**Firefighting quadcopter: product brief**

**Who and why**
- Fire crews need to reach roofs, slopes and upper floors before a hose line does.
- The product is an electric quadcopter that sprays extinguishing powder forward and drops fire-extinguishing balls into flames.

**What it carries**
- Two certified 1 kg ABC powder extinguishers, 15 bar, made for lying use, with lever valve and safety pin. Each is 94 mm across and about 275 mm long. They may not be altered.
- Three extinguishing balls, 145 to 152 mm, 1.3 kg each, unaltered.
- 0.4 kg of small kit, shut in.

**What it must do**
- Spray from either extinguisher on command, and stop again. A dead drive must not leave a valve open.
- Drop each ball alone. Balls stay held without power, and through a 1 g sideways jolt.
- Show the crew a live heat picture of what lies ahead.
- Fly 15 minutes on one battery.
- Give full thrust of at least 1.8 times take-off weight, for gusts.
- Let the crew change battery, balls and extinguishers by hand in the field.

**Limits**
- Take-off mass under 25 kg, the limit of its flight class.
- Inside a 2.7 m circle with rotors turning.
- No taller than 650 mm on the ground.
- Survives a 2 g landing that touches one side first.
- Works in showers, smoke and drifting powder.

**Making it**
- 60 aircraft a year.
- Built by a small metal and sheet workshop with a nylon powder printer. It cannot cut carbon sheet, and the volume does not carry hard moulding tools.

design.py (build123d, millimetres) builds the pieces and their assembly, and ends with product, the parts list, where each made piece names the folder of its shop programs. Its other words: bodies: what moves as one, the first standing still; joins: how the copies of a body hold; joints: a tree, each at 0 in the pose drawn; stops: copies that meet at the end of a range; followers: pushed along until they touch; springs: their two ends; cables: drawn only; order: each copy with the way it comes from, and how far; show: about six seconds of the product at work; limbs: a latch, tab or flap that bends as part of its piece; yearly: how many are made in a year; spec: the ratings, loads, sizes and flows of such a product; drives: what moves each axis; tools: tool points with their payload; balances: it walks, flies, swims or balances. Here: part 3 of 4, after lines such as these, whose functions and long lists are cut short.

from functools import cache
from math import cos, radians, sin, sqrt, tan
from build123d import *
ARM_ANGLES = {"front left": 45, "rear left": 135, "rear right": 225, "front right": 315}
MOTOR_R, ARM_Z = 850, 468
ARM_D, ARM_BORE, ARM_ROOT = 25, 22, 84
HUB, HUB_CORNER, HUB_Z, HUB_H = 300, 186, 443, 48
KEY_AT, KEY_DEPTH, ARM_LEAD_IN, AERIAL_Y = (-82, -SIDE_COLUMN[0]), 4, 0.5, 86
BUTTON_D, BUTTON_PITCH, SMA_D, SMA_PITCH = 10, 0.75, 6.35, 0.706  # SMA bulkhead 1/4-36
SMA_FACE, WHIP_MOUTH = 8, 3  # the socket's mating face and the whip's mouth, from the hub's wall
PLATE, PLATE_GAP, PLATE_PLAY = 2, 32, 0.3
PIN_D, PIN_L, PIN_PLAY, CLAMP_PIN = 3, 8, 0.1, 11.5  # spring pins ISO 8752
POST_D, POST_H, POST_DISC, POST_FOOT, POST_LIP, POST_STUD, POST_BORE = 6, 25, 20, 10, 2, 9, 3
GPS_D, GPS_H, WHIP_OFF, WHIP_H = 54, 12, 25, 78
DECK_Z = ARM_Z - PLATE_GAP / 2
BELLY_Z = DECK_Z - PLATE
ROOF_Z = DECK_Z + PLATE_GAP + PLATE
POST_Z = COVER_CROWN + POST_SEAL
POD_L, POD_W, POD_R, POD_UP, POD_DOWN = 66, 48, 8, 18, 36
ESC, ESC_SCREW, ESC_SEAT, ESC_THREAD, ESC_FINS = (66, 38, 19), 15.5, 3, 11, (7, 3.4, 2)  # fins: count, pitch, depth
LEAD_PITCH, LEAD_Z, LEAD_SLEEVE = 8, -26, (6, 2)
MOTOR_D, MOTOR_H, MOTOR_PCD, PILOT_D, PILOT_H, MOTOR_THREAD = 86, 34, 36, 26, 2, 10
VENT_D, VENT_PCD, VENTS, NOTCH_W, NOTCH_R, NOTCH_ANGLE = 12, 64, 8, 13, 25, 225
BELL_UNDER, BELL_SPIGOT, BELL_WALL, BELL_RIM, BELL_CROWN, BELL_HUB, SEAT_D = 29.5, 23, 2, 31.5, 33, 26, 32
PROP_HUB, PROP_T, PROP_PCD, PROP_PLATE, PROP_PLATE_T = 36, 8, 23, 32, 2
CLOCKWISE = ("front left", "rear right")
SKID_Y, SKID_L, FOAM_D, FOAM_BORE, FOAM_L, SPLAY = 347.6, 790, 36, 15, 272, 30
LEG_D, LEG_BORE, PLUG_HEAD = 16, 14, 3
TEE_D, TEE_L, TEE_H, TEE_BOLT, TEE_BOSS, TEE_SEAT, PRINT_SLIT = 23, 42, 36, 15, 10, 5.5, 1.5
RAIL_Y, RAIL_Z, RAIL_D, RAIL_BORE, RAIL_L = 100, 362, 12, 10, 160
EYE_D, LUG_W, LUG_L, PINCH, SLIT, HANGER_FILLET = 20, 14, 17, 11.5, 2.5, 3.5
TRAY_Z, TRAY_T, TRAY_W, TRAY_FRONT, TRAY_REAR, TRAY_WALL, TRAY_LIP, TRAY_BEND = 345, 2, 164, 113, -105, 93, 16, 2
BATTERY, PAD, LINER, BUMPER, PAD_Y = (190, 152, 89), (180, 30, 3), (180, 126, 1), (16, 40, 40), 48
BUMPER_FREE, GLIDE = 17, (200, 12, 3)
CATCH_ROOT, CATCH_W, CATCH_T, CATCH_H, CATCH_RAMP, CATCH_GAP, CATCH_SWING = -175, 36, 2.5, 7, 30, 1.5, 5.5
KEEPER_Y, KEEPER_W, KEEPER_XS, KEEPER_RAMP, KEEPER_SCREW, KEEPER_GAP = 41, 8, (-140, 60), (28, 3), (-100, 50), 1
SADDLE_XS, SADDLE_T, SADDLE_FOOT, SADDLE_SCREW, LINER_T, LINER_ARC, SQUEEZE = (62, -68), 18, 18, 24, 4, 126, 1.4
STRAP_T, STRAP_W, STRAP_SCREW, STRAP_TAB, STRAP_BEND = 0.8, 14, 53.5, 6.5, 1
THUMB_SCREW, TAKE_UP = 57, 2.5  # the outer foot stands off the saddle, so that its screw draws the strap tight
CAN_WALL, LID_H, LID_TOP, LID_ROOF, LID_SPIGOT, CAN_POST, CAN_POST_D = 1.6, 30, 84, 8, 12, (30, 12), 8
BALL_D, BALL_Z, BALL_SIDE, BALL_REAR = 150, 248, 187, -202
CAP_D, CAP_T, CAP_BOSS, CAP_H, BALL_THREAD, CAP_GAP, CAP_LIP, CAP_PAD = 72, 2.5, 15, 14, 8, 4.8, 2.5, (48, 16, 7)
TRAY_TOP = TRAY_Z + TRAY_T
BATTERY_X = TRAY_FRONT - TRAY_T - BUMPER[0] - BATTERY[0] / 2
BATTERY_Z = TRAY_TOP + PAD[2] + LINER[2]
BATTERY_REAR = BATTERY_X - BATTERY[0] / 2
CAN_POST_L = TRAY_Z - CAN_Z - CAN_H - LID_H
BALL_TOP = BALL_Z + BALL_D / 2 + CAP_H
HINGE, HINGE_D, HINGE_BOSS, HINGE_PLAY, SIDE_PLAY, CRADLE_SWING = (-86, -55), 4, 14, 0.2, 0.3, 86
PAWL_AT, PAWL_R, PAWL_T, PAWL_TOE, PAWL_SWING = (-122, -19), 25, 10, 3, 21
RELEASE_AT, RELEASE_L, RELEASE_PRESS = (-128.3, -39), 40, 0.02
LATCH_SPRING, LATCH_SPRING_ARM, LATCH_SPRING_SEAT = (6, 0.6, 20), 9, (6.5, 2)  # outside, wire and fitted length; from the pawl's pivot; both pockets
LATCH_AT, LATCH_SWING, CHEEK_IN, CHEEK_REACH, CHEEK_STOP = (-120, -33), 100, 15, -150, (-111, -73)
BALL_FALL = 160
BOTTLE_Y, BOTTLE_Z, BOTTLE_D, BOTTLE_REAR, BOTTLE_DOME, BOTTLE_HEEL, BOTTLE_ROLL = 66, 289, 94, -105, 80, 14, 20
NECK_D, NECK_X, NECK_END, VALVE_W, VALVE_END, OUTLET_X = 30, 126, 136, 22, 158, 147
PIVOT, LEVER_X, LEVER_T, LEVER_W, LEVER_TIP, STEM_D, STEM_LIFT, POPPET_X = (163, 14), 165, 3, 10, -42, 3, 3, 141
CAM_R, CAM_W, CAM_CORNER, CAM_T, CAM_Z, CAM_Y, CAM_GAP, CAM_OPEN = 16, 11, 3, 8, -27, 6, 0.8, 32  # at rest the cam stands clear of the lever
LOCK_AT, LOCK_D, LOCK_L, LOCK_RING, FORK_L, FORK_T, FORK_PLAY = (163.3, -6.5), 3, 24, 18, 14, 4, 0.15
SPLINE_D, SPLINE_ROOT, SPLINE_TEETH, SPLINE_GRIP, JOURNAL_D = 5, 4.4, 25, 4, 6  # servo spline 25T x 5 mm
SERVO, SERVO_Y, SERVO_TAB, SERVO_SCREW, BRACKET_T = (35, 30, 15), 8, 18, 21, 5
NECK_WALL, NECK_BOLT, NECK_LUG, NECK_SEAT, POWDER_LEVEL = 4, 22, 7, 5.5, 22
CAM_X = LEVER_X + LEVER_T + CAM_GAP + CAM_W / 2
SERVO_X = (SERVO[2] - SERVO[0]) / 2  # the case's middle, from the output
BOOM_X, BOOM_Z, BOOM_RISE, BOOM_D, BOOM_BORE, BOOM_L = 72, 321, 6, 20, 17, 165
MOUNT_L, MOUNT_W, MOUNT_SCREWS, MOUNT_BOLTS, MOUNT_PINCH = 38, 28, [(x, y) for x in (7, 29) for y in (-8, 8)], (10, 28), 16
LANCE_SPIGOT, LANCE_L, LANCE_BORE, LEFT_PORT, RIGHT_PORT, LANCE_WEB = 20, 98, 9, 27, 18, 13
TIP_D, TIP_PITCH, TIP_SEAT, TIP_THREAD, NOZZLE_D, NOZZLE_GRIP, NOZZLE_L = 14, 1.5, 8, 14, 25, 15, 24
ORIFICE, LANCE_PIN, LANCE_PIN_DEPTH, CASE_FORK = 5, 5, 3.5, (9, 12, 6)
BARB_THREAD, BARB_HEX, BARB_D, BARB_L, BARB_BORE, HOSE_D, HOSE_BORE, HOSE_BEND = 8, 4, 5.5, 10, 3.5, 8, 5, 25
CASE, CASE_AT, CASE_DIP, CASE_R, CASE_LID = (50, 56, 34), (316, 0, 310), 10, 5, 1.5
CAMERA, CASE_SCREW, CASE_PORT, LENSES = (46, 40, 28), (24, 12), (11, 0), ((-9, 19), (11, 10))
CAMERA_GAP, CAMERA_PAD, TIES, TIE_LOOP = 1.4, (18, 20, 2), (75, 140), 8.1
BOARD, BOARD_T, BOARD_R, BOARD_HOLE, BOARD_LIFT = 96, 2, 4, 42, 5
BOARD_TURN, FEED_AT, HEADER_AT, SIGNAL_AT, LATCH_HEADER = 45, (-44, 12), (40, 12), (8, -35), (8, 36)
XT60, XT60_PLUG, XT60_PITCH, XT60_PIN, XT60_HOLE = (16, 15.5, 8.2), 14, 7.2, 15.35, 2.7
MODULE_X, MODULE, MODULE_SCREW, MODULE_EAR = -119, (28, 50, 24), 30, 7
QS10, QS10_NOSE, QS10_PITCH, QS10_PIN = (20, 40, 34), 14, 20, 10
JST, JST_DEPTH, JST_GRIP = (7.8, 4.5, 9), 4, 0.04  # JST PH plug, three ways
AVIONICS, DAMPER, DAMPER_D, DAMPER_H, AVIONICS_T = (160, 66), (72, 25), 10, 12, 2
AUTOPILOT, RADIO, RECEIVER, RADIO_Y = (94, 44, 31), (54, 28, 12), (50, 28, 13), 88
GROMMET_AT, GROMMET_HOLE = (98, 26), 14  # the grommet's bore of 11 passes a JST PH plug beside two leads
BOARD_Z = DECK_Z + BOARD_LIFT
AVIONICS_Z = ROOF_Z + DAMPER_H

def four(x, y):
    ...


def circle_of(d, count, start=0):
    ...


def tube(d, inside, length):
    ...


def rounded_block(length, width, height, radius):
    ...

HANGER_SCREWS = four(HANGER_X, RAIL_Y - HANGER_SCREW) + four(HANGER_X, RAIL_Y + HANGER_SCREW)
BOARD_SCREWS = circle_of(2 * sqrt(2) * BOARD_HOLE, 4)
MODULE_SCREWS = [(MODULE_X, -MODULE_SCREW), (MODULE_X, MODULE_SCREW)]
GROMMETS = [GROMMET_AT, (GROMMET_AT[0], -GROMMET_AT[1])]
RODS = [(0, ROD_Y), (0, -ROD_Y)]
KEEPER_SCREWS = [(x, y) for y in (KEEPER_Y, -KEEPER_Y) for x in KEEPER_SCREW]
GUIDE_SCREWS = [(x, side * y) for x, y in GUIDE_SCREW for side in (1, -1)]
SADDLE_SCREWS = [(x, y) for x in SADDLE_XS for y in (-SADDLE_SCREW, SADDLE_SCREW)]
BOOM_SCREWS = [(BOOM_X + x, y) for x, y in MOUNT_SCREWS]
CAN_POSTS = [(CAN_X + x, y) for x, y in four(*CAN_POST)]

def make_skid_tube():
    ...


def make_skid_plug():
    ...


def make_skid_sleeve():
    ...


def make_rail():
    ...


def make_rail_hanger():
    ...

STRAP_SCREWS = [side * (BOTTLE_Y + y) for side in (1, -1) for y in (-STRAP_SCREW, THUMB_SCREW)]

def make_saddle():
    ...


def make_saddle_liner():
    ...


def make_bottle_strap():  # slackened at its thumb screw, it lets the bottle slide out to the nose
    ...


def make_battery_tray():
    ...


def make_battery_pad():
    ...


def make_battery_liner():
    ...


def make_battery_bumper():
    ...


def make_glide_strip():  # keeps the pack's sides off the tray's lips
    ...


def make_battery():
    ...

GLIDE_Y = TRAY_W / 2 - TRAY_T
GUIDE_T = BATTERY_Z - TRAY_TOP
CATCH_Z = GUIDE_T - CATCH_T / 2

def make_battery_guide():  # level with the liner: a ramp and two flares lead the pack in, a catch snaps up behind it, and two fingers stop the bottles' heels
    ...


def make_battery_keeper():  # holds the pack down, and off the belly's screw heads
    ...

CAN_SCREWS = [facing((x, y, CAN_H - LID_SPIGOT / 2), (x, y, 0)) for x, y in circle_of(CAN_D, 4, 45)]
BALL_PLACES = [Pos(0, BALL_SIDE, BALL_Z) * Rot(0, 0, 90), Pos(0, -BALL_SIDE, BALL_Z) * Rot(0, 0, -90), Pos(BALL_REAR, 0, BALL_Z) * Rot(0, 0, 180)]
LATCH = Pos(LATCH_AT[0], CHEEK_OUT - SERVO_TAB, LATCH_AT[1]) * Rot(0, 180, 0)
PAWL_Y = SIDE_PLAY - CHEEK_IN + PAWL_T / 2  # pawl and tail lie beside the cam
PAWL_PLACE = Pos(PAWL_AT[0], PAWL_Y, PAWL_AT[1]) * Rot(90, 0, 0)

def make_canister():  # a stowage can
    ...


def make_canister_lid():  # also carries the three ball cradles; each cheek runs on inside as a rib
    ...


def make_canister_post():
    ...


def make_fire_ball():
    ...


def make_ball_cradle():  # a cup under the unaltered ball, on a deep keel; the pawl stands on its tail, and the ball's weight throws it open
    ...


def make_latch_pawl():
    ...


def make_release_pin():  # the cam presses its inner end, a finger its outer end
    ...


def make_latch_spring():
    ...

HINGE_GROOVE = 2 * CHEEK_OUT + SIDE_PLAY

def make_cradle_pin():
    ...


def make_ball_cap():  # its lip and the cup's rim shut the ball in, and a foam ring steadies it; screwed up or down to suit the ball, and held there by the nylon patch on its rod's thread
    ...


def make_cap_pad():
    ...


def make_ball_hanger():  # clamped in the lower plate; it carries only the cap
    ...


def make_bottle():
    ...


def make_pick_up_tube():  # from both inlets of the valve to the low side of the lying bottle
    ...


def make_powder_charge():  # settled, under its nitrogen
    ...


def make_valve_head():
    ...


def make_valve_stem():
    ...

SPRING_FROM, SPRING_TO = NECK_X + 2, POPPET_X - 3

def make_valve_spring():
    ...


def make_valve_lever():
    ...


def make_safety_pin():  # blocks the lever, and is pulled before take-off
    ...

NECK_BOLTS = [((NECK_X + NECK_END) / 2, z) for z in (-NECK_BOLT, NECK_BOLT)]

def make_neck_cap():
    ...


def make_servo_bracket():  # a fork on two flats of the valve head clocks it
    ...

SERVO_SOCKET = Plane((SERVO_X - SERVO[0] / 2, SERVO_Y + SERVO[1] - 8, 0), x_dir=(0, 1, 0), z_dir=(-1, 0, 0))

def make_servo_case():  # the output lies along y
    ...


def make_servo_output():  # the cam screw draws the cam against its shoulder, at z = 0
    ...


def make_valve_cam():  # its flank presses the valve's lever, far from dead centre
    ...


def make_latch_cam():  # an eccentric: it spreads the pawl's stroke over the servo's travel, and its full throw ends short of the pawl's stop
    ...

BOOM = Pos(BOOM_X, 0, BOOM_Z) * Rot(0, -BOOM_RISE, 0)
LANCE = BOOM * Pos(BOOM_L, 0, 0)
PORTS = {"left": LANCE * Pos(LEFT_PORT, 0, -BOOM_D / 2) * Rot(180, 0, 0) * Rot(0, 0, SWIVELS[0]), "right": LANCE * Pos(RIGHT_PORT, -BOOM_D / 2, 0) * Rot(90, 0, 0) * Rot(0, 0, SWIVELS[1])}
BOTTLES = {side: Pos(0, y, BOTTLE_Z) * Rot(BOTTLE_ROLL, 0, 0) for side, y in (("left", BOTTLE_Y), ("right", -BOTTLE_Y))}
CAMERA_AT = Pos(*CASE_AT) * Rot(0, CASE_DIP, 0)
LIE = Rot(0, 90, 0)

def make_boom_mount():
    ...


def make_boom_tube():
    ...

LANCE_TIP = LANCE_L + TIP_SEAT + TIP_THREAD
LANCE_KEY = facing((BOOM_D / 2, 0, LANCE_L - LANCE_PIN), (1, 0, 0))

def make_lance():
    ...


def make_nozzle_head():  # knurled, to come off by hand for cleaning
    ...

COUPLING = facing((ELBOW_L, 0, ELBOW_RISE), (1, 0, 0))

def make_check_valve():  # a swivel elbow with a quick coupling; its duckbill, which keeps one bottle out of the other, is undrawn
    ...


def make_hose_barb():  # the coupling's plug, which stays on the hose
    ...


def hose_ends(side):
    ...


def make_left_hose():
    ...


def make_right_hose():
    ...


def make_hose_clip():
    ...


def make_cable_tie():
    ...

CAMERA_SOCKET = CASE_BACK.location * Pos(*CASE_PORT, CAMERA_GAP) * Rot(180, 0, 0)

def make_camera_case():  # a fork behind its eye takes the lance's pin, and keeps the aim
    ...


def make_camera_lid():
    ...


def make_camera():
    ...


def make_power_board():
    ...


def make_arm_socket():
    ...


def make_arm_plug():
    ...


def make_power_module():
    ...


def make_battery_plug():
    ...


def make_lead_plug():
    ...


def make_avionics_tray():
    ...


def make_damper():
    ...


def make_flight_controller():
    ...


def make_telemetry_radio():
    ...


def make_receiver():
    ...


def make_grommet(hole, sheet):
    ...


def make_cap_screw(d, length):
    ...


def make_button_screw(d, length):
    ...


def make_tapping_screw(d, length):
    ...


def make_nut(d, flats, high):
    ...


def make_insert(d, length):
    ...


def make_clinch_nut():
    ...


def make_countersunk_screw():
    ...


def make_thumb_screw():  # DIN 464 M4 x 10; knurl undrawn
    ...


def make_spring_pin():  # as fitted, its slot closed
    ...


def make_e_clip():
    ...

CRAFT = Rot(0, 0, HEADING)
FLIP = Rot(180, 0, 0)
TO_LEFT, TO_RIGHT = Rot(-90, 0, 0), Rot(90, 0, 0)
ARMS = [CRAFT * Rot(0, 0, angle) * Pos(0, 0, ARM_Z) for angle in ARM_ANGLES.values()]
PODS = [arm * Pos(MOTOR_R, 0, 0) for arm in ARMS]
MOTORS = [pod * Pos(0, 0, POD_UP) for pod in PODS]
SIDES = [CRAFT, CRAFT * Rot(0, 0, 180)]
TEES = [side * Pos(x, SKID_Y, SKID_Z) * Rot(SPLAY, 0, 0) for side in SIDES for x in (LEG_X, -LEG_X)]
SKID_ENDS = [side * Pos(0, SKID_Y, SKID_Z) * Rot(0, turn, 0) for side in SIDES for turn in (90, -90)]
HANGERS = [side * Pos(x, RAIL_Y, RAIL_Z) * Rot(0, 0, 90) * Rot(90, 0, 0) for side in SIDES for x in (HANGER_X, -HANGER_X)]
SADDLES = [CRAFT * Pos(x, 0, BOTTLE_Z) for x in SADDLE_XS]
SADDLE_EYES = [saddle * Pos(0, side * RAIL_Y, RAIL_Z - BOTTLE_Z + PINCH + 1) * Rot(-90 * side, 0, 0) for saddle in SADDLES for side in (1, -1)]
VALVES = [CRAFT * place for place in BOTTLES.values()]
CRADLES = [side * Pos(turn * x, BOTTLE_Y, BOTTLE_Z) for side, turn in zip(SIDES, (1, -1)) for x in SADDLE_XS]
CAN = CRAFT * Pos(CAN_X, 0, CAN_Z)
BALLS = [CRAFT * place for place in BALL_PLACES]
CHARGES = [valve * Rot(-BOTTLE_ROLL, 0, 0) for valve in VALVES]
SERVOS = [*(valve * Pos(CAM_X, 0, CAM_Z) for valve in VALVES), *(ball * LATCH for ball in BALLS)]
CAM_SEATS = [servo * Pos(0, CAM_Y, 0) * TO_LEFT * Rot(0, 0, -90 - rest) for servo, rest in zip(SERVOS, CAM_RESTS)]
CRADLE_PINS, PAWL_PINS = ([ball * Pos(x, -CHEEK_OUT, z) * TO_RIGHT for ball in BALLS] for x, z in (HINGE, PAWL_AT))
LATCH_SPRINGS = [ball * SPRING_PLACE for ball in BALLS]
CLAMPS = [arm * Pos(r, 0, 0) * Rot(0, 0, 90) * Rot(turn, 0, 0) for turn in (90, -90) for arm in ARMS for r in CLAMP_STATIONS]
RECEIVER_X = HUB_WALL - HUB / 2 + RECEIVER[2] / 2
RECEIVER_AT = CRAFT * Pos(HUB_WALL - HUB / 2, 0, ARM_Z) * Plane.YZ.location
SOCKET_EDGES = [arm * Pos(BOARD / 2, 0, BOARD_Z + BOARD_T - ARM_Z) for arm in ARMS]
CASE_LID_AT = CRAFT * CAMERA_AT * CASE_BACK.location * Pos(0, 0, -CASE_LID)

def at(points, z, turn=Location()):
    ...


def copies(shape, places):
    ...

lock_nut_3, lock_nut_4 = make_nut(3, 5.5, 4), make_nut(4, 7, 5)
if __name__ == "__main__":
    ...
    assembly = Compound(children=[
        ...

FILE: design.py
        *copies(make_cap_screw(3, 16), [tee * Pos(x, TEE_SEAT, TEE_BOLT) * TO_LEFT for tee in TEES for x in (TEE_BOLT, -TEE_BOLT)]),  # Tee bolt
        *copies(lock_nut_3, [tee * Pos(x, -TEE_SEAT, TEE_BOLT) * TO_RIGHT for tee in TEES for x in (TEE_BOLT, -TEE_BOLT)]),  # Tee nut
        *copies(make_skid_tube(), [end * Pos(0, 0, PLUG_HEAD - SKID_L / 2) for end in SKID_ENDS[::2]]),  # Skid tube
        *copies(make_skid_plug(), [end * Pos(0, 0, SKID_L / 2 - PLUG_HEAD) for end in SKID_ENDS]),  # Skid plug
        *copies(make_skid_sleeve(), [end * Pos(0, 0, SKID_L / 2 - FOAM_L) for end in SKID_ENDS]),  # Skid sleeve
        *copies(make_rail_hanger(), HANGERS),  # Rail hanger
        *copies(make_button_screw(4, 10), at(HANGER_SCREWS, DECK_Z)),  # Hanger screw
        *copies(make_cap_screw(3, 14), [hanger * Pos(LUG_W / 2, -PINCH, 0) * LIE for hanger in HANGERS]),  # Rail screw
        *copies(make_rail(), [CRAFT * Pos(sum(SADDLE_XS) / 2 - RAIL_L / 2, y, RAIL_Z) * LIE for y in (RAIL_Y, -RAIL_Y)]),  # Rail
        *copies(make_saddle(), SADDLES),  # Saddle
        *copies(make_cap_screw(3, 20), [eye * Pos(0, 0, LUG_W / 2) for eye in SADDLE_EYES]),  # Saddle bolt
        *copies(lock_nut_3, [eye * FLIP * Pos(0, 0, LUG_W / 2) for eye in SADDLE_EYES]),  # Saddle nut
        *copies(make_insert(4, 8), [saddle * place for saddle in SADDLES for place in (*(Pos(0, y, TRAY_Z - BOTTLE_Z) for y in (-SADDLE_SCREW, SADDLE_SCREW)), *(Pos(0, y, SADDLE_FOOT) * FLIP for y in STRAP_SCREWS))]),  # Saddle insert
        *copies(make_saddle_liner(), CRADLES),  # Saddle liner
        *copies(make_bottle_strap(), CRADLES),  # Bottle strap
        *copies(make_button_screw(4, 8), [cradle * Pos(0, -STRAP_SCREW, SADDLE_FOOT - STRAP_T) * FLIP for cradle in CRADLES]),  # Strap screw
        *copies(make_thumb_screw(), [cradle * Pos(0, THUMB_SCREW, SADDLE_FOOT - TAKE_UP - STRAP_T) * FLIP for cradle in CRADLES]),  # Thumb screw
        CRAFT * Pos(0, 0, TRAY_Z) * make_battery_tray(),  # Battery tray-1
        *copies(make_button_screw(4, 10), at(SADDLE_SCREWS + CAN_POSTS, TRAY_TOP)),  # Tray screw
        *copies(make_battery_pad(), at([(BATTERY_X, PAD_Y), (BATTERY_X, -PAD_Y)], TRAY_TOP)),  # Battery pad
        CRAFT * Pos(BATTERY_X, 0, TRAY_TOP + PAD[2]) * make_battery_liner(),  # Battery liner-1
        *copies(make_glide_strip(), [CRAFT * Pos(TRAY_REAR + GLIDE[0] / 2, side * GLIDE_Y, TRAY_Z + TRAY_LIP - GLIDE[1] / 2) * Rot(90 * side, 0, 0) for side in (1, -1)]),  # Glide strip
        CRAFT * Pos(TRAY_FRONT - TRAY_T - BUMPER_FREE, 0, BATTERY_Z + BATTERY[2] / 2) * LIE * make_battery_bumper(),  # Battery bumper-1
        CRAFT * Pos(BATTERY_X, 0, BATTERY_Z) * make_battery(),  # Battery-1
        CRAFT * Pos(0, 0, TRAY_TOP) * make_battery_guide(),  # Battery guide-1
        *copies(make_countersunk_screw(), at(GUIDE_SCREWS, BATTERY_Z)),  # Guide screw
        *copies(make_clinch_nut(), at(GUIDE_SCREWS, TRAY_Z, FLIP)),  # Guide nut
        *copies(make_battery_keeper(), at([(0, KEEPER_Y), (0, -KEEPER_Y)], BELLY_Z)),  # Battery keeper
        *copies(make_tapping_screw(2.2, 6.5), at(KEEPER_SCREWS, DECK_Z)),  # Keeper screw
        CAN * make_canister(),  # Canister-1
        CAN * make_canister_lid(),  # Canister lid-1
        *copies(make_insert(3, 6), [CAN * plane.offset(-CAN_WALL - 0.3).location for plane in CAN_SCREWS]),  # Lid insert
        *copies(make_button_screw(3, 8), [CAN * plane.location for plane in CAN_SCREWS]),  # Canister screw
        *copies(make_canister_post(), at(CAN_POSTS, TRAY_Z - CAN_POST_L)),  # Canister post
        *copies(make_cap_screw(4, 16), at(CAN_POSTS, TRAY_Z - CAN_POST_L - LID_ROOF, FLIP)),  # Lid screw
        *copies(make_ball_hanger(), SIDES),  # Ball hanger
        *copies(make_nut(6, 10, 7), at(RODS, DECK_Z)),  # Hanger lock nut
        *copies(make_nut(6, 10, 3), at(RODS, BELLY_Z, FLIP)),  # Hanger nut
        CRAFT * Pos(BALL_REAR, 0, TRAY_TOP) * make_button_screw(6, 20),  # Post screw-1
        CRAFT * Pos(BALL_REAR, 0, TRAY_Z) * FLIP * make_nut(6, 10, 3),  # Rear cap nut-1
        *copies(make_fire_ball(), BALLS),  # Fire ball

        *copies(make_ball_cap(), BALLS),  # Ball cap
        *copies(make_insert(6, BALL_THREAD), [ball * Pos(0, 0, BALL_TOP - BALL_Z) for ball in BALLS]),  # Cap insert
        *copies(make_cap_pad(), BALLS),  # Cap pad
        *copies(make_ball_cradle(), BALLS),  # Ball cradle
        *copies(make_cradle_pin(), CRADLE_PINS),  # Cradle pin
        *copies(make_e_clip(), [pin * Pos(0, 0, -HINGE_GROOVE - 0.625) for pin in CRADLE_PINS]),  # Cradle clip
        *copies(make_latch_pawl(), [ball * PAWL_PLACE for ball in BALLS]),  # Latch pawl
        *copies(make_release_pin(), [ball * LATCH * Pos(LATCH_AT[0] - RELEASE_AT[0], CAM_Y, LATCH_AT[1] - RELEASE_AT[1]) * TO_RIGHT for ball in BALLS]),  # Release pin
        *copies(make_latch_spring(), LATCH_SPRINGS),  # Latch spring
        *copies(make_cradle_pin(), PAWL_PINS),  # Pawl pin
        *copies(make_e_clip(), [pin * Pos(0, 0, -HINGE_GROOVE - 0.625) for pin in PAWL_PINS]),  # Pawl clip
        *copies(make_bottle(), VALVES),  # Bottle
        *copies(make_powder_charge(), CHARGES),  # Powder charge
        *copies(make_pick_up_tube(), CHARGES),  # Pick up tube
        *copies(make_valve_head(), VALVES),  # Valve head
        *copies(make_valve_stem(), VALVES),  # Valve stem
        *copies(make_valve_spring(), [valve * Pos(SPRING_FROM, 0, 0) * LIE for valve in VALVES]),  # Valve spring
        *copies(make_valve_lever(), VALVES),  # Valve lever
        *copies(make_safety_pin(), [valve * Pos(LOCK_AT[0], 0, LOCK_AT[1]) for valve in VALVES]),  # Safety pin
        *copies(make_servo_bracket(), VALVES),  # Servo bracket
        *copies(make_neck_cap(), [valve * FLIP for valve in VALVES]),  # Neck cap
        *copies(make_cap_screw(3, 12), [valve * Pos(x, NECK_SEAT, z) * TO_LEFT for valve in VALVES for x, z in NECK_BOLTS]),  # Neck screw
        *copies(make_servo_case(), SERVOS),  # Servo case
        *copies(make_servo_output(), CAM_SEATS),  # Servo output
        *copies(make_tapping_screw(2.2, 6.5), [servo * Pos(SERVO_X + x, SERVO_TAB + 2, 0) * TO_LEFT for servo in SERVOS for x in (-SERVO_SCREW, SERVO_SCREW)]),  # Servo screw
        *copies(make_valve_cam(), CAM_SEATS[:2]),  # Valve cam
        *copies(make_latch_cam(), CAM_SEATS[2:]),  # Latch cam
        *copies(make_cap_screw(2.5, 8), [servo * Pos(0, CAM_Y - CAM_T, 0) * TO_RIGHT for servo in SERVOS]),  # Cam screw
        *copies(make_lead_plug(), [*(servo * SERVO_SOCKET.location for servo in SERVOS), CRAFT * CAMERA_AT * CAMERA_SOCKET]),  # Lead plug
        CRAFT * Pos(BOOM_X, 0, BOOM_Z) * make_boom_mount(),  # Boom mount-1
        *copies(make_insert(4, 8), at(BOOM_SCREWS, TRAY_Z)),  # Boom insert
        *copies(make_button_screw(4, 10), at(BOOM_SCREWS, TRAY_TOP)),  # Boom screw
        *copies(make_cap_screw(3, 20), [CRAFT * BOOM * Pos(x, LUG_W / 2, -MOUNT_PINCH) * TO_LEFT for x in MOUNT_BOLTS]),  # Boom bolt
        *copies(lock_nut_3, [CRAFT * BOOM * Pos(x, -LUG_W / 2, -MOUNT_PINCH) * TO_RIGHT for x in MOUNT_BOLTS]),  # Boom nut
        CRAFT * BOOM * LIE * make_boom_tube(),  # Boom tube-1
        CRAFT * LANCE * LIE * make_lance(),  # Lance-1
        CRAFT * LANCE * LIE * LANCE_KEY.location * Pos(0, 0, PIN_L - LANCE_PIN_DEPTH) * make_spring_pin(),  # Lance pin-1
        CRAFT * LANCE * Pos(LANCE_L + TIP_SEAT, 0, 0) * LIE * make_nozzle_head(),  # Nozzle head-1
        *copies(make_check_valve(), [CRAFT * port for port in PORTS.values()]),  # Check valve
        *copies(make_hose_barb(), [CRAFT * port * COUPLING.location for port in PORTS.values()]),  # Hose barb
        CRAFT * make_left_hose(),  # Left hose-1
        CRAFT * make_right_hose(),  # Right hose-1
        *copies(make_hose_clip(), [CRAFT * end * Pos(0, 0, 0.5) for side in BOTTLES for end in hose_ends(side)]),  # Hose clip
        *copies(make_cable_tie(), [CRAFT * BOOM * Pos(x, 0, 0) * LIE for x in TIES]),  # Cable tie
        CRAFT * CAMERA_AT * make_camera_case(),  # Camera case-1
        CRAFT * CAMERA_AT * make_camera(),  # Camera-1
        CASE_LID_AT * make_camera_lid(),  # Camera lid-1
        CASE_LID_AT * Pos(-8, 0, CASE_LID) * rounded_block(*CAMERA_PAD, 2),  # Camera pad-1
        CASE_LID_AT * Pos(*CASE_PORT) * make_grommet(GROMMET_HOLE, CASE_LID),  # Camera grommet-1
        *copies(make_tapping_screw(2.2, 6.5), [CASE_LID_AT * Pos(y, z, 0) * FLIP for y, z in four(*CASE_SCREW)]),  # Camera screw
        CRAFT * Pos(0, 0, BOARD_Z) * Rot(0, 0, BOARD_TURN) * make_power_board(),  # Power board-1
        *copies(tube(6, 3.2, BOARD_LIFT), at(BOARD_SCREWS, DECK_Z)),  # Board spacer
        *copies(make_button_screw(3, 16), at(BOARD_SCREWS, BELLY_Z, FLIP)),  # Board screw
        *copies(lock_nut_3, at(BOARD_SCREWS, BOARD_Z + BOARD_T)),  # Board nut
        *copies(make_arm_socket(), SOCKET_EDGES),  # Arm socket
        *copies(make_arm_plug(), SOCKET_EDGES),  # Arm plug
        CRAFT * Pos(MODULE_X, 0, DECK_Z) * make_power_module(),  # Power module-1
        *copies(make_button_screw(3, 8), at(MODULE_SCREWS, BELLY_Z, FLIP)),  # Module screw
        CRAFT * Pos(MODULE_X, 0, BELLY_Z - 1) * make_battery_plug(),  # Battery plug-1
        *copies(make_grommet(GROMMET_HOLE, PLATE), at(GROMMETS, BELLY_Z)),  # Cable grommet
        *copies(make_grommet(GROMMET_HOLE, TRAY_T), at(GROMMETS, TRAY_Z)),  # Tray grommet
        *copies(make_damper(), at(four(*DAMPER), ROOF_Z)),  # Damper
        *copies(make_button_screw(3, 6), at(four(*DAMPER), ROOF_Z - PLATE, FLIP) + at(four(*DAMPER), AVIONICS_Z + AVIONICS_T)),  # Damper screw
        CRAFT * Pos(0, 0, AVIONICS_Z) * make_avionics_tray(),  # Avionics tray-1
        CRAFT * Pos(0, 0, AVIONICS_Z + AVIONICS_T) * make_flight_controller(),  # Flight controller-1
        CRAFT * Pos(0, -RADIO_Y, ROOF_Z) * make_telemetry_radio(),  # Telemetry radio-1
        RECEIVER_AT * make_receiver(),  # Receiver-1
    ])


def spot(place, *point):
    return [round(v, 3) for v in (place * Pos(*point)).position]


def way(place, *direction):
    return [round(v, 5) for v in (place * Pos(*direction)).position - place.position]


def named(piece, *numbers):
    return [f"{piece}-{n}" for n in numbers]


def run(piece, first, count):
    return named(piece, *range(first, first + count))


def made(name, material, finish, **more):
    return {name: {"folder": name.lower().replace(" ", "_"), "material": material, "finish": finish, **more}}


def bought(name, what, finish, grams, **more):
    return {name: {"bought": what, "finish": finish, "grams": grams, **more}}


def standard(what, *names, finish="blackened stainless steel"):
    return {name: {"bought": what, "finish": finish} for name in names}


def thread(male, d, pitch, start, end):
    return {"male": male, "d": d, "pitch": pitch, "from": list(start), "to": list(end)}


ALU, PLATE_ALLOY, LAMINATE, STAINLESS = "aluminium 6061-T6", "aluminium 7075-T6", "phenolic laminate", "stainless steel 304"
PURPLE, GREY, DARK, CARBON, RED = "#70088c anodised", "#4b4d54 anodised", "#303133 plastic", "#2b2b2c plastic", "#8c1a14 paint"
EXTINGUISHER = "1 kg ABC powder extinguisher, 15 bar, for lying use, with pick-up tube, lever valve and safety pin"
MOTOR = "brushless outrunner motor 86 x 34, 120 rpm/V, 44.4 V 2000 W, 45 A, balanced, with fan-cooled bell"
SERVO_UNIT = "sealed digital mini servo 35 x 15, metal gears, 25T x 5 mm spline, fail-safe position, 5 V 6 W, 1 N m"
WHIP_THREAD = thread(False, SMA_D, SMA_PITCH, (0, WHIP_OFF - WHIP_MOUTH, 0), (0, WHIP_OFF - SMA_FACE, 0))

# Screws in tapped metal and plain nuts go in with thread locker; the check valves and the nozzle head go on with thread sealant.
# The ball hangers and the post screw have a nylon patch on the thread that their cap turns on.
pieces = {
    **made("Hub body", ALU, PURPLE), **made("Lower plate", PLATE_ALLOY, "#2b2b2c anodised"), **made("Upper plate", PLATE_ALLOY, "#2b2b2c anodised"),
    **made("Arm clamp", ALU, GREY), **made("Hub spacer", ALU, GREY),
    **made("Cover", "ASA", "#46484e plastic"), **made("Cover gasket", "silicone", "#46484e rubber"),
    **made("Antenna post", ALU, "aluminium"),
    **made("Motor mount", ALU, GREY), **made("Controller housing", ALU, GREY),
    **made("Propeller plate", ALU, "#141414 anodised"),
    **made("Leg socket", ALU, GREY), **made("Leg sleeve", ALU, GREY), **made("Skid tee", "PA12", "#444448 plastic"), **made("Skid sleeve", "foam", "#373738 rubber"),
    **made("Rail hanger", ALU, GREY), **made("Saddle", "PA12", DARK), **made("Saddle liner", "foam", "black rubber"),
    **made("Bottle strap", STAINLESS, "stainless steel", flexible=True),
    **made("Battery tray", "aluminium 5052-H32", PURPLE), **made("Battery pad", "rubber EPDM", "black rubber"), **made("Battery bumper", "foam", "black rubber"),
    **made("Battery liner", "PC", "black plastic"), **made("Glide strip", "PC", "black plastic"),
    **made("Battery guide", "PA12", DARK), **made("Battery keeper", "PA12", DARK),
    **made("Canister", "PA12", DARK), **made("Canister lid", "PA12", DARK), **made("Canister post", ALU, GREY),
    **made("Ball hanger", "alloy steel 42CrMo4", "zinc steel"), **made("Ball cap", "PA12", "#7a1c14 plastic"),
    **made("Ball cradle", "PA12", DARK), **made("Latch pawl", ALU, GREY), **made("Latch spring", STAINLESS, "stainless steel"), **made("Latch cam", ALU, GREY),
    **made("Servo bracket", "PA12", DARK), **made("Neck cap", ALU, "#303133 anodised"), **made("Valve cam", ALU, GREY),
    **made("Boom mount", "PA12", "#70088c plastic"),
    **made("Lance", ALU, "#303133 anodised", threads=[thread(True, TIP_D, TIP_PITCH, (0, 0, LANCE_TIP), (0, 0, LANCE_L + TIP_SEAT - 2))]),
    **made("Nozzle head", ALU, PURPLE, threads=[thread(False, TIP_D, TIP_PITCH, (0, 0, 0), (0, 0, TIP_THREAD + 3))]),
    **made("Camera case", "PA12", "#70088c plastic"), **made("Camera lid", ALU, PURPLE),
    **made("Power board", "FR4", "green plastic"), **made("Avionics tray", LAMINATE, CARBON),
    **bought("Arm tube", "3K carbon fibre tube 25 x 22, cut to 799, with two jig-drilled 3.1 holes", CARBON, 137, material="carbon fibre"),
    **bought("Strut", "3K carbon fibre tube 16 x 14, cut to 482", "#3c3c3f plastic", 35, material="carbon fibre"),
    **bought("Skid tube", "3K carbon fibre tube 16 x 14, cut to 784", "#3c3c3f plastic", 57, material="carbon fibre"),
    **bought("Rail", "3K carbon fibre tube 12 x 10, cut to 160", CARBON, 9, material="carbon fibre"),
    **bought("Boom tube", "3K carbon fibre tube 20 x 17, cut to 165", CARBON, 22, material="carbon fibre"),
    **bought("Propeller CW", "carbon propeller 28 x 9.2 inch, clockwise", "#141414 plastic", 98, material="carbon fibre"),
    **bought("Propeller CCW", "carbon propeller 28 x 9.2 inch, anticlockwise", "#141414 plastic", 98, material="carbon fibre"),
    **bought("Motor base", MOTOR, GREY, 55, threads=[thread(False, 4, 0.7, (x, y, 0), (x, y, MOTOR_THREAD)) for x, y in circle_of(MOTOR_PCD, 4, 45)]),
    **bought("Motor bell", MOTOR, "#5c6066 anodised", 55, threads=[thread(False, 3, 0.5, (x, y, MOTOR_H), (x, y, BELL_HUB)) for x, y in circle_of(PROP_PCD, 4, 45)]),
    **bought("Stator core", MOTOR, "#4c6a3c paint", 150), **bought("Stator winding", MOTOR, "copper", 85), **bought("Magnet ring", MOTOR, "#5c6066 paint", 80),
    **bought("Motor shaft", MOTOR, "stainless steel", 23), **bought("Shaft collar", MOTOR, "stainless steel", 4),
    **bought("Bearing outer ring", MOTOR, "steel", 6), **bought("Bearing inner ring", MOTOR, "steel", 3),
    **bought("Speed controller", "potted brushless speed controller 12S 60 A, IP66, with current limit, in a finned aluminium case 66 x 38 x 19", "#3a3234 anodised", 74),
    **bought("Arm grommet", "rubber tube-end grommet 22 x 14", "black rubber", 2, material="rubber EPDM"),
    **bought("Cable grommet", "rubber grommet 14 x 11 for 2 mm sheet", "black rubber", 1, material="rubber EPDM"),
    **bought("Tray grommet", "rubber grommet 14 x 11 for 2 mm sheet", "black rubber", 1, material="rubber EPDM"),
    **bought("Cap pad", "self-adhesive ring of soft open-cell foam, 5 kPa, 48 x 16 x 7", "black rubber", 1, material="foam"),
    **{name: {"bought": "clevis pin 4 x 43 with a groove for its clip", "finish": "stainless steel", "grams": 4.4, "material": STAINLESS} for name in ("Cradle pin", "Pawl pin")},
    **bought("Thumb screw", "knurled thumb screw DIN 464 M4 x 10", "blackened stainless steel", 8, material=STAINLESS, threads=[thread(True, 4, 0.7, (0, 0, -10), (0, 0, 0))]),
    **bought("Camera grommet", "rubber grommet 14 x 11 for 1.5 mm sheet", "black rubber", 1, material="rubber EPDM"),
    **bought("Camera pad", "self-adhesive foam pad 18 x 20 x 2", "black rubber", 0.2, material="foam"),
    **bought("Cable tie", "cable tie 2.5 x 100", "black plastic", 0.3, material="PA6"),
    **bought("Post seal", "EPDM sealing washer 6 x 10 x 1.5", "black rubber", 0.1, material="rubber EPDM"),
    **bought("Post washer", "large washer ISO 7093, 6.4 x 18 x 1.6", "stainless steel", 2.8, material=STAINLESS),
    **bought("Skid plug", "rubber tube plug 16 x 14", "#373738 rubber", 2, material="rubber EPDM"),
    **bought("Satellite antenna", "GNSS receiver with compass, 54 mm, 5 V 0.5 W", "#8f94a8 plastic", 32),
    **bought("Antenna socket", "SMA bulkhead socket on a pigtail", "brass", 4, threads=[thread(True, SMA_D, SMA_PITCH, (0, 0, -7), (0, 0, 0)), thread(True, SMA_D, SMA_PITCH, (0, 0, SMA_FACE), (0, 0, 2))]),
    **bought("Whip antenna", "right-angle SMA whip antenna 868 MHz", "#55565a plastic", 8, threads=[WHIP_THREAD]),
    **bought("Control antenna", "right-angle SMA whip antenna 2.4 GHz", "#55565a plastic", 8, threads=[WHIP_THREAD]),
    **bought("Video antenna", "right-angle SMA whip antenna 5.8 GHz", "#55565a plastic", 8, threads=[WHIP_THREAD]),
    **bought("Safety button", "lit safety push button M10, 5 V", "#d8c8e8 plastic", 6, threads=[thread(True, BUTTON_D, BUTTON_PITCH, (0, 0, -7), (0, 0, 0))]),
    **bought("Battery", "lithium polymer battery 12S 44.4 V 23 Ah 25C with protection board and thermistor", "#26262a plastic", 5460),
    **bought("Battery plug", "QS10-S anti-spark plug, 180 A continuous, with right-angle hood", "black plastic", 55), **bought("Lead plug", "JST PH plug, three ways", "white plastic", 0.3),
    **bought("Power module", "power module 60 V 200 A with QS10 socket, 175 A fuse, current sensor and 5 V 3 A output", "black plastic", 110,
             threads=[thread(False, 3, 0.5, (0, y, 0), (0, y, MODULE_EAR)) for y in (-MODULE_SCREW, MODULE_SCREW)]),
    **bought("Arm socket", "XT60PW board socket", "yellow plastic", 5), **bought("Arm plug", "XT60 plug", "yellow plastic", 4),
    **bought("Board spacer", "nylon spacer 6 x 3.2 x 5", "white plastic", 0.2, material="PA6"),
    **bought("Damper", "rubber bobbin mount 10 x 12, M3 both ends", "black rubber", 3,
             threads=[thread(False, 3, 0.5, (0, 0, 0), (0, 0, 5)), thread(False, 3, 0.5, (0, 0, DAMPER_H), (0, 0, DAMPER_H - 5))]),
    **bought("Flight controller", "flight controller with IMU, barometer and video overlay, 5 V 3 W", "orange plastic", 75),
    **bought("Telemetry radio", "telemetry radio 868 MHz, 5 V 1 W", "black plastic", 24), **bought("Receiver", "RC receiver with video transmitter in an aluminium case, 5 V 4 W", "#303133 anodised", 34),
    **bought("Camera", "thermal and daylight camera module, 5 V 2 W", "black plastic", 70),
    **bought("Fire ball", "fire extinguishing ball 150 mm, 1.3 kg", "#7a1c14 plastic", 1300),
    **bought("Bottle", EXTINGUISHER, RED, 600), **bought("Powder charge", EXTINGUISHER, "#e6d9a0 plastic", 1000),
    **bought("Valve head", EXTINGUISHER, "#4a2226 paint", 115), **bought("Valve stem", EXTINGUISHER, "brass", 4),
    **bought("Valve spring", EXTINGUISHER, "stainless steel", 1), **bought("Valve lever", EXTINGUISHER, "#4a2226 paint", 20),
    **bought("Pick up tube", EXTINGUISHER, "white plastic", 4), **bought("Safety pin", EXTINGUISHER, "stainless steel", 2),
    **bought("Servo case", SERVO_UNIT, "black plastic", 38),
    **bought("Servo output", SERVO_UNIT, "steel", 2, threads=[thread(False, 2.5, 0.45, (0, 0, -SPLINE_GRIP), (0, 0, 6 - SPLINE_GRIP))]),
    **bought("Check valve", "swivel elbow M8 x 1 with quick coupling and duckbill check valve, 20 bar", "#303133 paint", 22, material="brass", threads=[thread(True, BARB_THREAD, 1, (0, 0, -5), (0, 0, 0))]),
    **bought("Hose barb", "quick-coupling plug with a barb for 5 mm hose", "#303133 paint", 5, material="brass"),
    **bought("Left hose", "braided polyurethane hose 8 x 5, 20 bar, least bend radius 20, short", "black rubber", 5, material="TPU"),
    **bought("Right hose", "braided polyurethane hose 8 x 5, 20 bar, least bend radius 20, long", "black rubber", 7, material="TPU"),
    **bought("Hose clip", "mini screw hose clip 7 to 9 mm", "blackened stainless steel", 3, material=STAINLESS),
    **{name: {"bought": "slotted spring pin ISO 8752 3 x 8", "finish": "stainless steel", "grams": 0.3, "material": "stainless spring steel 301"}
       for name in ("Clamp pin", "Arm pin", "Pod pin", "Leg pin", "Cover pin", "Lance pin")},
    **standard("ISO4762 M3x25", "Controller screw"), **standard("ISO7380 M3x6", "Damper screw"), **standard("ISO7380 M3x8", "Canister screw", "Module screw"),
    **standard("ISO7380 M3x10", "Hub screw"), **standard("ISO7380 M3x16", "Board screw", "Propeller screw"),
    **standard("ISO7380 M4x8", "Strap screw"), **standard("ISO7380 M4x10", "Hanger screw", "Tray screw", "Boom screw"), **standard("ISO7380 M4x45", "Clamp bolt"),
    **standard("ISO4762 M4x45", "Leg bolt"), **standard("ISO7380 M6x20", "Post screw"), **standard("ISO10642 M3x8", "Guide screw"),
    **standard("DIN6799 3.2", "Cradle clip", "Pawl clip", finish="stainless steel"), **standard("ISO2338 4x40", "Release pin", finish="stainless steel"),
    **standard("ISO4762 M2.5x8", "Cam screw"), **standard("ISO4762 M3x10", "Cover screw"), **standard("ISO4762 M3x14", "Rail screw"),
    **standard("ISO4762 M3x16", "Pod screw", "Tee bolt"), **standard("ISO4762 M3x12", "Neck screw"), **standard("ISO4762 M3x20", "Saddle bolt", "Boom bolt"),
    **standard("ISO4762 M4x16", "Lid screw"), **standard("ISO4762 M4x12", "Motor screw"), **standard("TAPPING 2.2x6.5", "Servo screw", "Camera screw", "Keeper screw"),
    **standard("ISO10511 M3", "Tee nut", "Saddle nut", "Boom nut", "Board nut"), **standard("ISO10511 M4", "Clamp nut"), **standard("ISO7040 M6", "Hanger lock nut"),
    **standard("ISO4035 M6", "Hanger nut", "Post nut", "Rear cap nut"), **standard("CLINCH M3", "Guide nut", finish="zinc steel"),
    **standard("INSERT M3x6", "Lid insert", finish="brass"), **standard("INSERT M4x8", "Saddle insert", "Boom insert", finish="brass"),
    **standard("INSERT M6x8", "Cap insert", finish="brass"),
}

TOP, BELOW, NOSE, TAIL = [0, 0, 1], [0, 0, -1], way(CRAFT, 1, 0, 0), way(CRAFT, -1, 0, 0)
LEFT, RIGHT = way(CRAFT, 0, 1, 0), way(CRAFT, 0, -1, 0)
PROPELLERS = ["Propeller CW-1", "Propeller CCW-1", "Propeller CW-2", "Propeller CCW-2"]
HOSES, BALL_NAMES = ["Left hose-1", "Right hose-1"], ["left", "right", "rear"]
SERVO_RATING = {"rated": 0.5, "peak": 1, "speed": 400}
bodies, joints, joins, drives, followers, springs, stops, cables = {"frame": []}, [], [], [], [], [], [], []


def join(how, first, others):
    joins.extend([first, other, how] for other in others)


def put(what, source=None, travel=30):
    return {"put": what if isinstance(what, list) else [what], **({"from": source, "travel": travel} if source else {})}


def squeezed_in(name):
    return {"put": [name], "in_place": "threaded"}


def lead(d, finish, place, *route):
    """A cable on the frame through (point, direction) pairs."""
    cables.append({"d": d, "finish": finish, "through": [["frame", spot(place, *point), way(place, *Vector(heading).normalized())] for point, heading in route]})


# Rotors, arms and legs
for i, (name, motor) in enumerate(zip(ARM_ANGLES, MOTORS), 1):
    rotor = f"{name} rotor"
    bodies[rotor] = [*(f"{piece}-{i}" for piece in ("Motor bell", "Magnet ring", "Motor shaft", "Shaft collar", "Propeller plate")),
                     *run("Bearing inner ring", 2 * i - 1, 2), PROPELLERS[i - 1], *run("Propeller screw", 4 * i - 3, 4)]
    joints.append({"name": rotor, "type": "hinge", "on": "frame", "moves": rotor, "at": spot(motor, 0, 0, 0), "axis": BELOW if name in CLOCKWISE else TOP})
    drives.append({"joint": rotor, "by": [f"Stator core-{i}", f"Magnet ring-{i}"], "rated": 2, "peak": 3.4, "speed": 26400})
    join("press", f"Motor mount-{i}", [f"Pod pin-{i}"])
    join("press", f"Arm clamp-{2 * i + 7}", [f"Arm pin-{i}"])
    join("press", f"Leg socket-{i}", run("Leg pin", 2 * i - 1, 2))
    join("clamp", f"Arm tube-{i}", [*run("Arm clamp", 2 * i - 1, 2), *run("Arm clamp", 2 * i + 7, 2), f"Motor mount-{i}", f"Controller housing-{i}"])
    join("press", f"Arm tube-{i}", run("Arm grommet", 2 * i - 1, 2))
    join("solder", "Power board-1", [f"Arm socket-{i}"])
    join("press", f"Arm socket-{i}", [f"Arm plug-{i}"])  # plugged, held by its sprung contacts
    join("press", f"Leg socket-{i}", [f"Leg sleeve-{i}"])
    join("glue", f"Leg sleeve-{i}", [f"Strut-{i}"])
    join("clamp", f"Skid tee-{i}", [f"Strut-{i}", f"Skid tube-{(i + 1) // 2}"])
    join("press", f"Skid tube-{(i + 1) // 2}", [f"Skid sleeve-{i}", f"Skid plug-{i}"])
    join("clamp", f"Rail-{(i + 1) // 2}", [f"Rail hanger-{i}"])
    join("glue", f"Saddle-{2 - i % 2}", [f"Saddle liner-{i}"])
    join("clamp", f"Bottle-{(i + 1) // 2}", [f"Bottle strap-{i}"])

for i in range(1, len(CLAMPS) + 1):
    for holder in (f"Arm clamp-{i}", "Lower plate-1" if 2 * i <= len(CLAMPS) else "Upper plate-1"):
        join("press", holder, run("Clamp pin", 2 * i - 1, 2))

# Valves: the cam's flank presses the lever, the lever the stem. Spring and gas push both back, and turn a dead servo back with them
for i, (side, valve) in enumerate(zip(BOTTLES, VALVES), 1):
    cam, lever, stem, pin = f"{side} valve cam", f"{side} valve lever", f"{side} valve stem", f"{side} safety pin"
    bodies.update({cam: [f"Servo output-{i}", f"Valve cam-{i}", f"Cam screw-{i}"], lever: [f"Valve lever-{i}"], stem: [f"Valve stem-{i}"], pin: [f"Safety pin-{i}"]})
    joints += [{"name": pin, "type": "slide", "on": "frame", "moves": pin, "at": spot(valve, LOCK_AT[0], 0, LOCK_AT[1]), "axis": way(valve, 0, 1, 0), "range": [0, LOCK_L], "loose": True},
               {"name": cam, "type": "hinge", "on": "frame", "moves": cam, "at": spot(valve, CAM_X, 0, CAM_Z), "axis": way(valve, 0, -1, 0), "range": [0, CAM_OPEN]},
               {"name": lever, "type": "hinge", "on": "frame", "moves": lever, "at": spot(valve, PIVOT[0], 0, PIVOT[1]), "axis": way(valve, 0, 1, 0), "range": [0, 12]},
               {"name": stem, "type": "slide", "on": "frame", "moves": stem, "at": spot(valve, VALVE_END, 0, 0), "axis": TAIL, "range": [0, STEM_LIFT]}]
    drives.append({"joint": cam, "by": [f"Servo case-{i}", f"Servo output-{i}"], **SERVO_RATING})
    followers += [{"joint": lever, "between": [f"Valve lever-{i}", f"Valve cam-{i}"], "toward": -1}, {"joint": stem, "between": [f"Valve stem-{i}", f"Valve lever-{i}"], "toward": -1}]
    springs.append({"copy": f"Valve spring-{i}", "from": ["frame", spot(valve, SPRING_FROM, 0, 0)], "to": [stem, spot(valve, SPRING_TO, 0, 0)]})
    stops += [{"joint": stem, "at": end, "between": [f"Valve stem-{i}", f"Valve head-{i}"]} for end in (0, STEM_LIFT)]
    join("rests", f"Powder charge-{i}", [f"Bottle-{i}"])
    join("clamp", f"Bottle-{i}", [f"Servo bracket-{i}", f"Neck cap-{i}"])
    join("press", HOSES[i - 1], [f"Valve head-{i}", f"Hose barb-{i}"])
    join("press", f"Check valve-{i}", [f"Hose barb-{i}"])  # latched and sealed in the coupling
    join("clamp", HOSES[i - 1], run("Hose clip", 2 * i - 1, 2))
    join("clamp", f"Saddle-{i}", named("Rail", 1, 2))

# Fire balls: the latch cam pushes the pawl off the cradle's tail, the cradle swings down, and the ball falls.
# Latched, the tail's 50 N pass through the pawl's pin, so it stays shut without power, and the servo carries nothing.
# To open it the servo works against friction and the spring only; once the pawl has let go, the cradle and the ball fall free of it.
# To reload, with the battery unplugged: lay a ball in the cup and push it up until the pawl snaps over the tail. A finger on the release pin lets it out again.
for i, (side, place, spring) in enumerate(zip(BALL_NAMES, BALLS, LATCH_SPRINGS), 1):
    latch, pawl, cradle, ball = f"{side} latch", f"{side} pawl", f"{side} cradle", f"{side} ball"
    bodies.update({latch: [f"Servo output-{i + 2}", f"Latch cam-{i}", f"Cam screw-{i + 2}"], pawl: [f"Latch pawl-{i}", f"Release pin-{i}"], cradle: [f"Ball cradle-{i}"], ball: [f"Fire ball-{i}"]})
    joints += [*({"name": body, "type": "hinge", "on": "frame", "moves": body, "at": spot(place, x, y, z), "axis": way(place, 0, 1, 0), "range": [0, swing]}
                 for body, (x, z), y, swing in ((latch, LATCH_AT, CHEEK_IN, LATCH_SWING), (pawl, PAWL_AT, PAWL_Y, PAWL_SWING), (cradle, HINGE, 0, CRADLE_SWING))),
               {"name": ball, "type": "slide", "on": "frame", "moves": ball, "at": spot(place, 0, 0, 0), "axis": BELOW, "range": [0, BALL_FALL], "comes_out": True}]
    drives.append({"joint": latch, "by": [f"Servo case-{i + 2}", f"Servo output-{i + 2}"], **SERVO_RATING})
    followers += [{"joint": pawl, "between": [f"Release pin-{i}", f"Latch cam-{i}"], "toward": -1}, {"joint": cradle, "between": [f"Ball cradle-{i}", f"Latch pawl-{i}"], "toward": 1},
                  {"joint": ball, "between": [f"Fire ball-{i}", f"Ball cradle-{i}"], "toward": 1}]
    springs.append({"copy": f"Latch spring-{i}", "from": ["frame", spot(spring, 0, 0, LATCH_SPRING[2])], "to": [pawl, spot(spring, 0, 0, 0)]})
    stops += [{"joint": joint, "at": end, "between": [f"{piece}-{i}", "Canister lid-1"]} for joint, end, piece in ((pawl, 0, "Release pin"), (pawl, PAWL_SWING, "Latch pawl"), (cradle, CRADLE_SWING, "Ball cradle"))]
    join("press", f"Latch pawl-{i}", [f"Release pin-{i}"])
    for piece in ("Cradle", "Pawl"):
        join("clamp", f"{piece} pin-{i}", [f"{piece} clip-{i}"])

limbs = [{"name": "battery catch", "of": "Battery guide-1", "box": [[CATCH_ROOT, -CATCH_W / 2 - 0.5, 0], [BATTERY_REAR + 1, CATCH_W / 2 + 0.5, GUIDE_T + CATCH_H + 1]],
          "at": spot(CRAFT, CATCH_ROOT, 0, TRAY_TOP + CATCH_Z), "axis": LEFT, "range": [0, CATCH_SWING]}]

for i in (1, 2):
    join("press", f"Saddle-{i}", run("Saddle insert", 6 * i - 5, 6))
for i in (1, 2, 3):
    join("press", f"Ball cap-{i}", [f"Cap insert-{i}"])
for i in (1, 2):
    join("press", f"Ball hanger-{i}", [f"Cap insert-{i}"])  # gripped by the thread's nylon patch
join("press", "Canister lid-1", run("Lid insert", 1, 4))
join("press", "Boom mount-1", run("Boom insert", 1, 4))

join("press", "Hub body-1", ["Cover pin-1"])
join("press", "Lance-1", ["Lance pin-1"])
join("press", "Battery tray-1", [*run("Guide nut", 1, 4), *named("Tray grommet", 1, 2)])
for socket, plug in (("Power module-1", "Battery plug-1"), *zip([*run("Servo case", 1, 5), "Camera-1"], run("Lead plug", 1, 6))):
    join("press", socket, [plug])  # plugged, held by its sprung contacts
join("press", "Lower plate-1", named("Cable grommet", 1, 2))
join("press", "Camera lid-1", ["Camera grommet-1"])
join("tie", "Boom tube-1", named("Cable tie", 1, 2))
join("clamp", "Boom mount-1", ["Boom tube-1"])
join("glue", "Boom tube-1", ["Lance-1"])
join("glue", "Hub body-1", ["Receiver-1"])  # with thermal adhesive: the hub's wall is its heat sink

join("glue", "Battery tray-1", [*named("Battery pad", 1, 2), *named("Glide strip", 1, 2), "Battery bumper-1"])
join("glue", "Battery liner-1", named("Battery pad", 1, 2))
join("glue", "Camera lid-1", ["Camera pad-1"])
join("glue", "Antenna post-1", ["Satellite antenna-1"])
join("glue", "Avionics tray-1", ["Flight controller-1"])
join("glue", "Upper plate-1", ["Telemetry radio-1"])
for i in (1, 2, 3):
    join("glue", f"Ball cap-{i}", [f"Cap pad-{i}"])

# Supply rails
#   44.4 V, 72 A in hover and 172 A at full thrust: battery - 6 AWG leads - QS10-S plug (main disconnect, 180 A) - power module (175 A fuse, current sensor) - 240 A terminals of the power board.
#     Each motor: XT60 on the board - two 12 AWG leads in the arm - 60 A speed controller in the pod - three 12 AWG phase leads; 18 A, 43 A peak. No brake, no encoder.
#   5 V 3 A from the power module: flight controller, and from its sockets the satellite antenna, receiver, telemetry radio and safety button.
#   Three 5 V 5 A converters on the power board, each behind its own fuse, so that all five servos may start or stall together and the camera stays on:
#     three latch servos, 1.2 A each at stall, 3.6 A; two valve servos, 2.4 A; the camera, 0.4 A.
# Signals: one lead from the flight controller to each speed controller, and one to the board for the five servos and the camera, whose video goes on to the receiver's transmitter.
# Radio: a coax from the telemetry radio to its whip, and two from the receiver to the control and the video antenna under the tail.
# Stop: the safety button and the radio's kill channel cut all four throttle signals, and send all cams to rest; a servo without pulses goes there by itself.
#   The balls are loaded and taken out by hand, with the stop pressed or the battery unplugged.
# Plugs: the grommets pass a JST PH plug; each controller's supply leads have bullets that join them inside the arm's end, and its phase leads bullets to the motor's;
#   the satellite antenna's crimped contacts go through the post before they are clicked into their housing. Bullets and the avionics' plugs are undrawn
X, Y, Z = Vector(1, 0, 0), Vector(0, 1, 0), Vector(0, 0, 1)
PORT_Z, PLUG_Z = AVIONICS_Z + AVIONICS_T + 9, BOARD_Z + BOARD_T + XT60[2] / 2 - ARM_Z
ARM_END, ESC_END = MOTOR_R + POD_L / 2, MOTOR_R + ESC[0] / 2 + LEAD_SLEEVE[1]

for angle, arm, pod in zip(ARM_ANGLES.values(), ARMS, PODS):
    for side, finish in ((1, "#7a2a1c rubber"), (-1, "black rubber")):
        lead(4, finish, arm, ((BOARD / 2 + XT60_PLUG, XT60_PITCH / 2 * side, PLUG_Z), X), ((ARM_ROOT + 6, 3.4 * side, 0), X), ((ARM_END - 20, 3.4 * side, 2), X), ((ARM_END + 10, 3.4 * side, 2), X),
             ((ARM_END + 24, 5 * side, -12), -Z), ((ARM_END + 10, LEAD_PITCH * side, LEAD_Z), -X), ((ESC_END, LEAD_PITCH * side, LEAD_Z), -X))
    out = Vector(cos(radians(angle)), sin(radians(angle)))
    fore, left = (1 if out.X > 0 else -1), (1 if out.Y > 0 else -1)
    lead(2.5, "#c9bcb8 rubber", CRAFT, ((24 * fore, AUTOPILOT[1] / 2 * left, PORT_Z), Y * left), ((26 * fore, 40 * left, ROOF_Z + 7), -Z), (out * 64 + Z * (ARM_Z + 8), out - Z * 0.5),
         (out * (ARM_ROOT + 6) + Z * (ARM_Z + 3), out), (out * (ARM_END - 20) + Z * (ARM_Z - 2), out), (out * (ARM_END + 16) + Z * (ARM_Z - 2), out), (out * (ARM_END + 28) + Z * (ARM_Z - 14), -Z),
         (out * (ARM_END + 16) + Z * (ARM_Z + LEAD_Z), -out), (out * ESC_END + Z * (ARM_Z + LEAD_Z), -out))
    for k in (-1, 0, 1):
        notch = Rot(0, 0, NOTCH_ANGLE)
        entry = [(notch * Pos(r, -4.1 * k, POD_UP + z)).position for r, z in ((50, 3), (NOTCH_R + 6, 3.5))]
        lead(4, "#c9bcb8 rubber", pod, ((MOTOR_R - ESC_END, k * LEAD_PITCH, LEAD_Z), -X), ((-60 - 3.5 * k, -24 + 3.5 * k, -17), (-0.4, -0.7, 0.7)),
             ((-60 - 3 * k, -46 + 3 * k, 7), (0.3, -0.1, 1)), (entry[0], X + Y), (entry[1], X + Y))
BOARD_TOP, SLACK_Z = BOARD_Z + BOARD_T, PORT_Z + 32  # a loop of the antenna lead lets the cover lift off
HOOD_Z = BELLY_Z - QS10[2] + 7
for side, finish in ((1, "red rubber"), (-1, "black rubber")):  # a loop in each battery lead lets the plug come out
    lead(8, finish, CRAFT, ((BATTERY_REAR, 66 * side, HOOD_Z), -X), ((-150, 66 * side, HOOD_Z), -X), ((-178, 38 * side, HOOD_Z), -Y * side), ((-150, QS10_PITCH / 2 * side, HOOD_Z), X),
         ((MODULE_X - QS10[0] / 2, QS10_PITCH / 2 * side, HOOD_Z), X))
    lead(8, finish, CRAFT, ((MODULE_X + MODULE[0] / 2, 9 * side, DECK_Z + 11), X), ((FEED_AT[0], FEED_AT[1] * side, BOARD_TOP + 10), X))
    lead(2, "black rubber", CRAFT, ((RECEIVER_X, RECEIVER[0] / 2 * side, ARM_Z - 3), Y * side), ((-130, 52 * side, ARM_Z - 2), (0.3, side, 0)), ((-126, 76 * side, ARM_Z), Y * side), ((7 - HUB / 2, AERIAL_Y * side, ARM_Z), -X))
lead(2.5, "black rubber", CRAFT, ((0, RADIO[1] / 2 - RADIO_Y, ROOF_Z + 6), Y), ((0, -38, PORT_Z), Y), ((0, -AUTOPILOT[1] / 2, PORT_Z), Y))
lead(2.5, "black rubber", CRAFT, ((RECEIVER_X, RECEIVER[0] / 2, ARM_Z + 8), Y), ((-128, 38, ARM_Z + 9), X), ((-50, 14, ARM_Z + 11), X), ((-20, 34, ARM_Z + 12), (0.6, 1, 0.3)), ((-12, 42, ROOF_Z + 7), Z), ((-12, AUTOPILOT[1] / 2, PORT_Z), -Y))
lead(3, "black rubber", CRAFT, ((MODULE_X + MODULE[0] / 2, 0, DECK_Z + 15), X), ((-45, -4, ARM_Z + 7), (1, -0.3, 0)), ((-14, -30, ARM_Z + 9), (0.2, -1, 0.3)), ((-12, -42, ROOF_Z + 7), Z), ((-12, -AUTOPILOT[1] / 2, PORT_Z), Y))
lead(2.5, "black rubber", CRAFT, ((HUB / 2 - 16, 0, ARM_Z), -X), ((45, 4, ARM_Z + 9), (-1, 0.3, 0)), ((14, 30, ARM_Z + 10), (-0.2, 1, 0.3)), ((12, 42, ROOF_Z + 7), Z), ((12, AUTOPILOT[1] / 2, PORT_Z), -Y))
lead(3, "grey rubber", CRAFT, ((12, -AUTOPILOT[1] / 2, PORT_Z), -Y), ((12, -42, ROOF_Z + 7), -Z), ((8, -36, BOARD_TOP + 16), (0, 0.2, -1)), ((*SIGNAL_AT, BOARD_TOP), -Z))
lead(2.5, "black rubber", CRAFT, ((0, 0, POST_Z + POST_H), -Z), ((0, 0, POST_Z - POST_STUD - 1), -Z), ((0, 20, SLACK_Z), Y), ((-28, 48, SLACK_Z), -X), ((-56, 0, SLACK_Z), -Y), ((-10, -48, SLACK_Z), X),
     ((38, -20, SLACK_Z - 2), Y), ((38, 0, PORT_Z + 14), -Z), ((38, 0, PORT_Z + 3), -Z))
lead(2, "black rubber", CRAFT, ((-RADIO[0] / 2, -RADIO_Y, ROOF_Z + 6), -X), ((-38, -72, ROOF_Z + 7), Y), ((-22, -54, ROOF_Z + 7), (1, 0.7, -0.3)), ((-12, -51, ROOF_Z - 4), -Z),
     ((-5, -70, ARM_Z + 3), -Y), ((0, 7 - HUB / 2, ARM_Z), -Y))


def along(place, *route):
    """A route's (point, direction) pairs, moved to a place."""
    return [((place * Pos(*point)).position, way(place, *heading)) for point, heading in route]


INTO_PLUG = ((0, 0, JST[2] - JST_DEPTH), -Z)
VALVE_TAILS = [along(place * Pos(CAM_X, 0, CAM_Z) * SERVO_SOCKET.location, INTO_PLUG) for place in BOTTLES.values()]
LATCH_TAILS = [along(place, ((-125, 49, -26), X), ((-87, 49, LATCH_AT[1]), X), ((-78, 40.5, LATCH_AT[1]), -Y)) + along(place * LATCH * SERVO_SOCKET.location, INTO_PLUG) for place in BALL_PLACES]
TIED = along(BOOM, *(((x, TIE_LOOP, -TIE_LOOP), X) for x in TIES))
(HEADER_X, HEADER_Y), (LATCH_X, LATCH_Y), (DROP_X, DROP_Y) = HEADER_AT, LATCH_HEADER, (GROMMET_AT[0] + 1, GROMMET_AT[1])
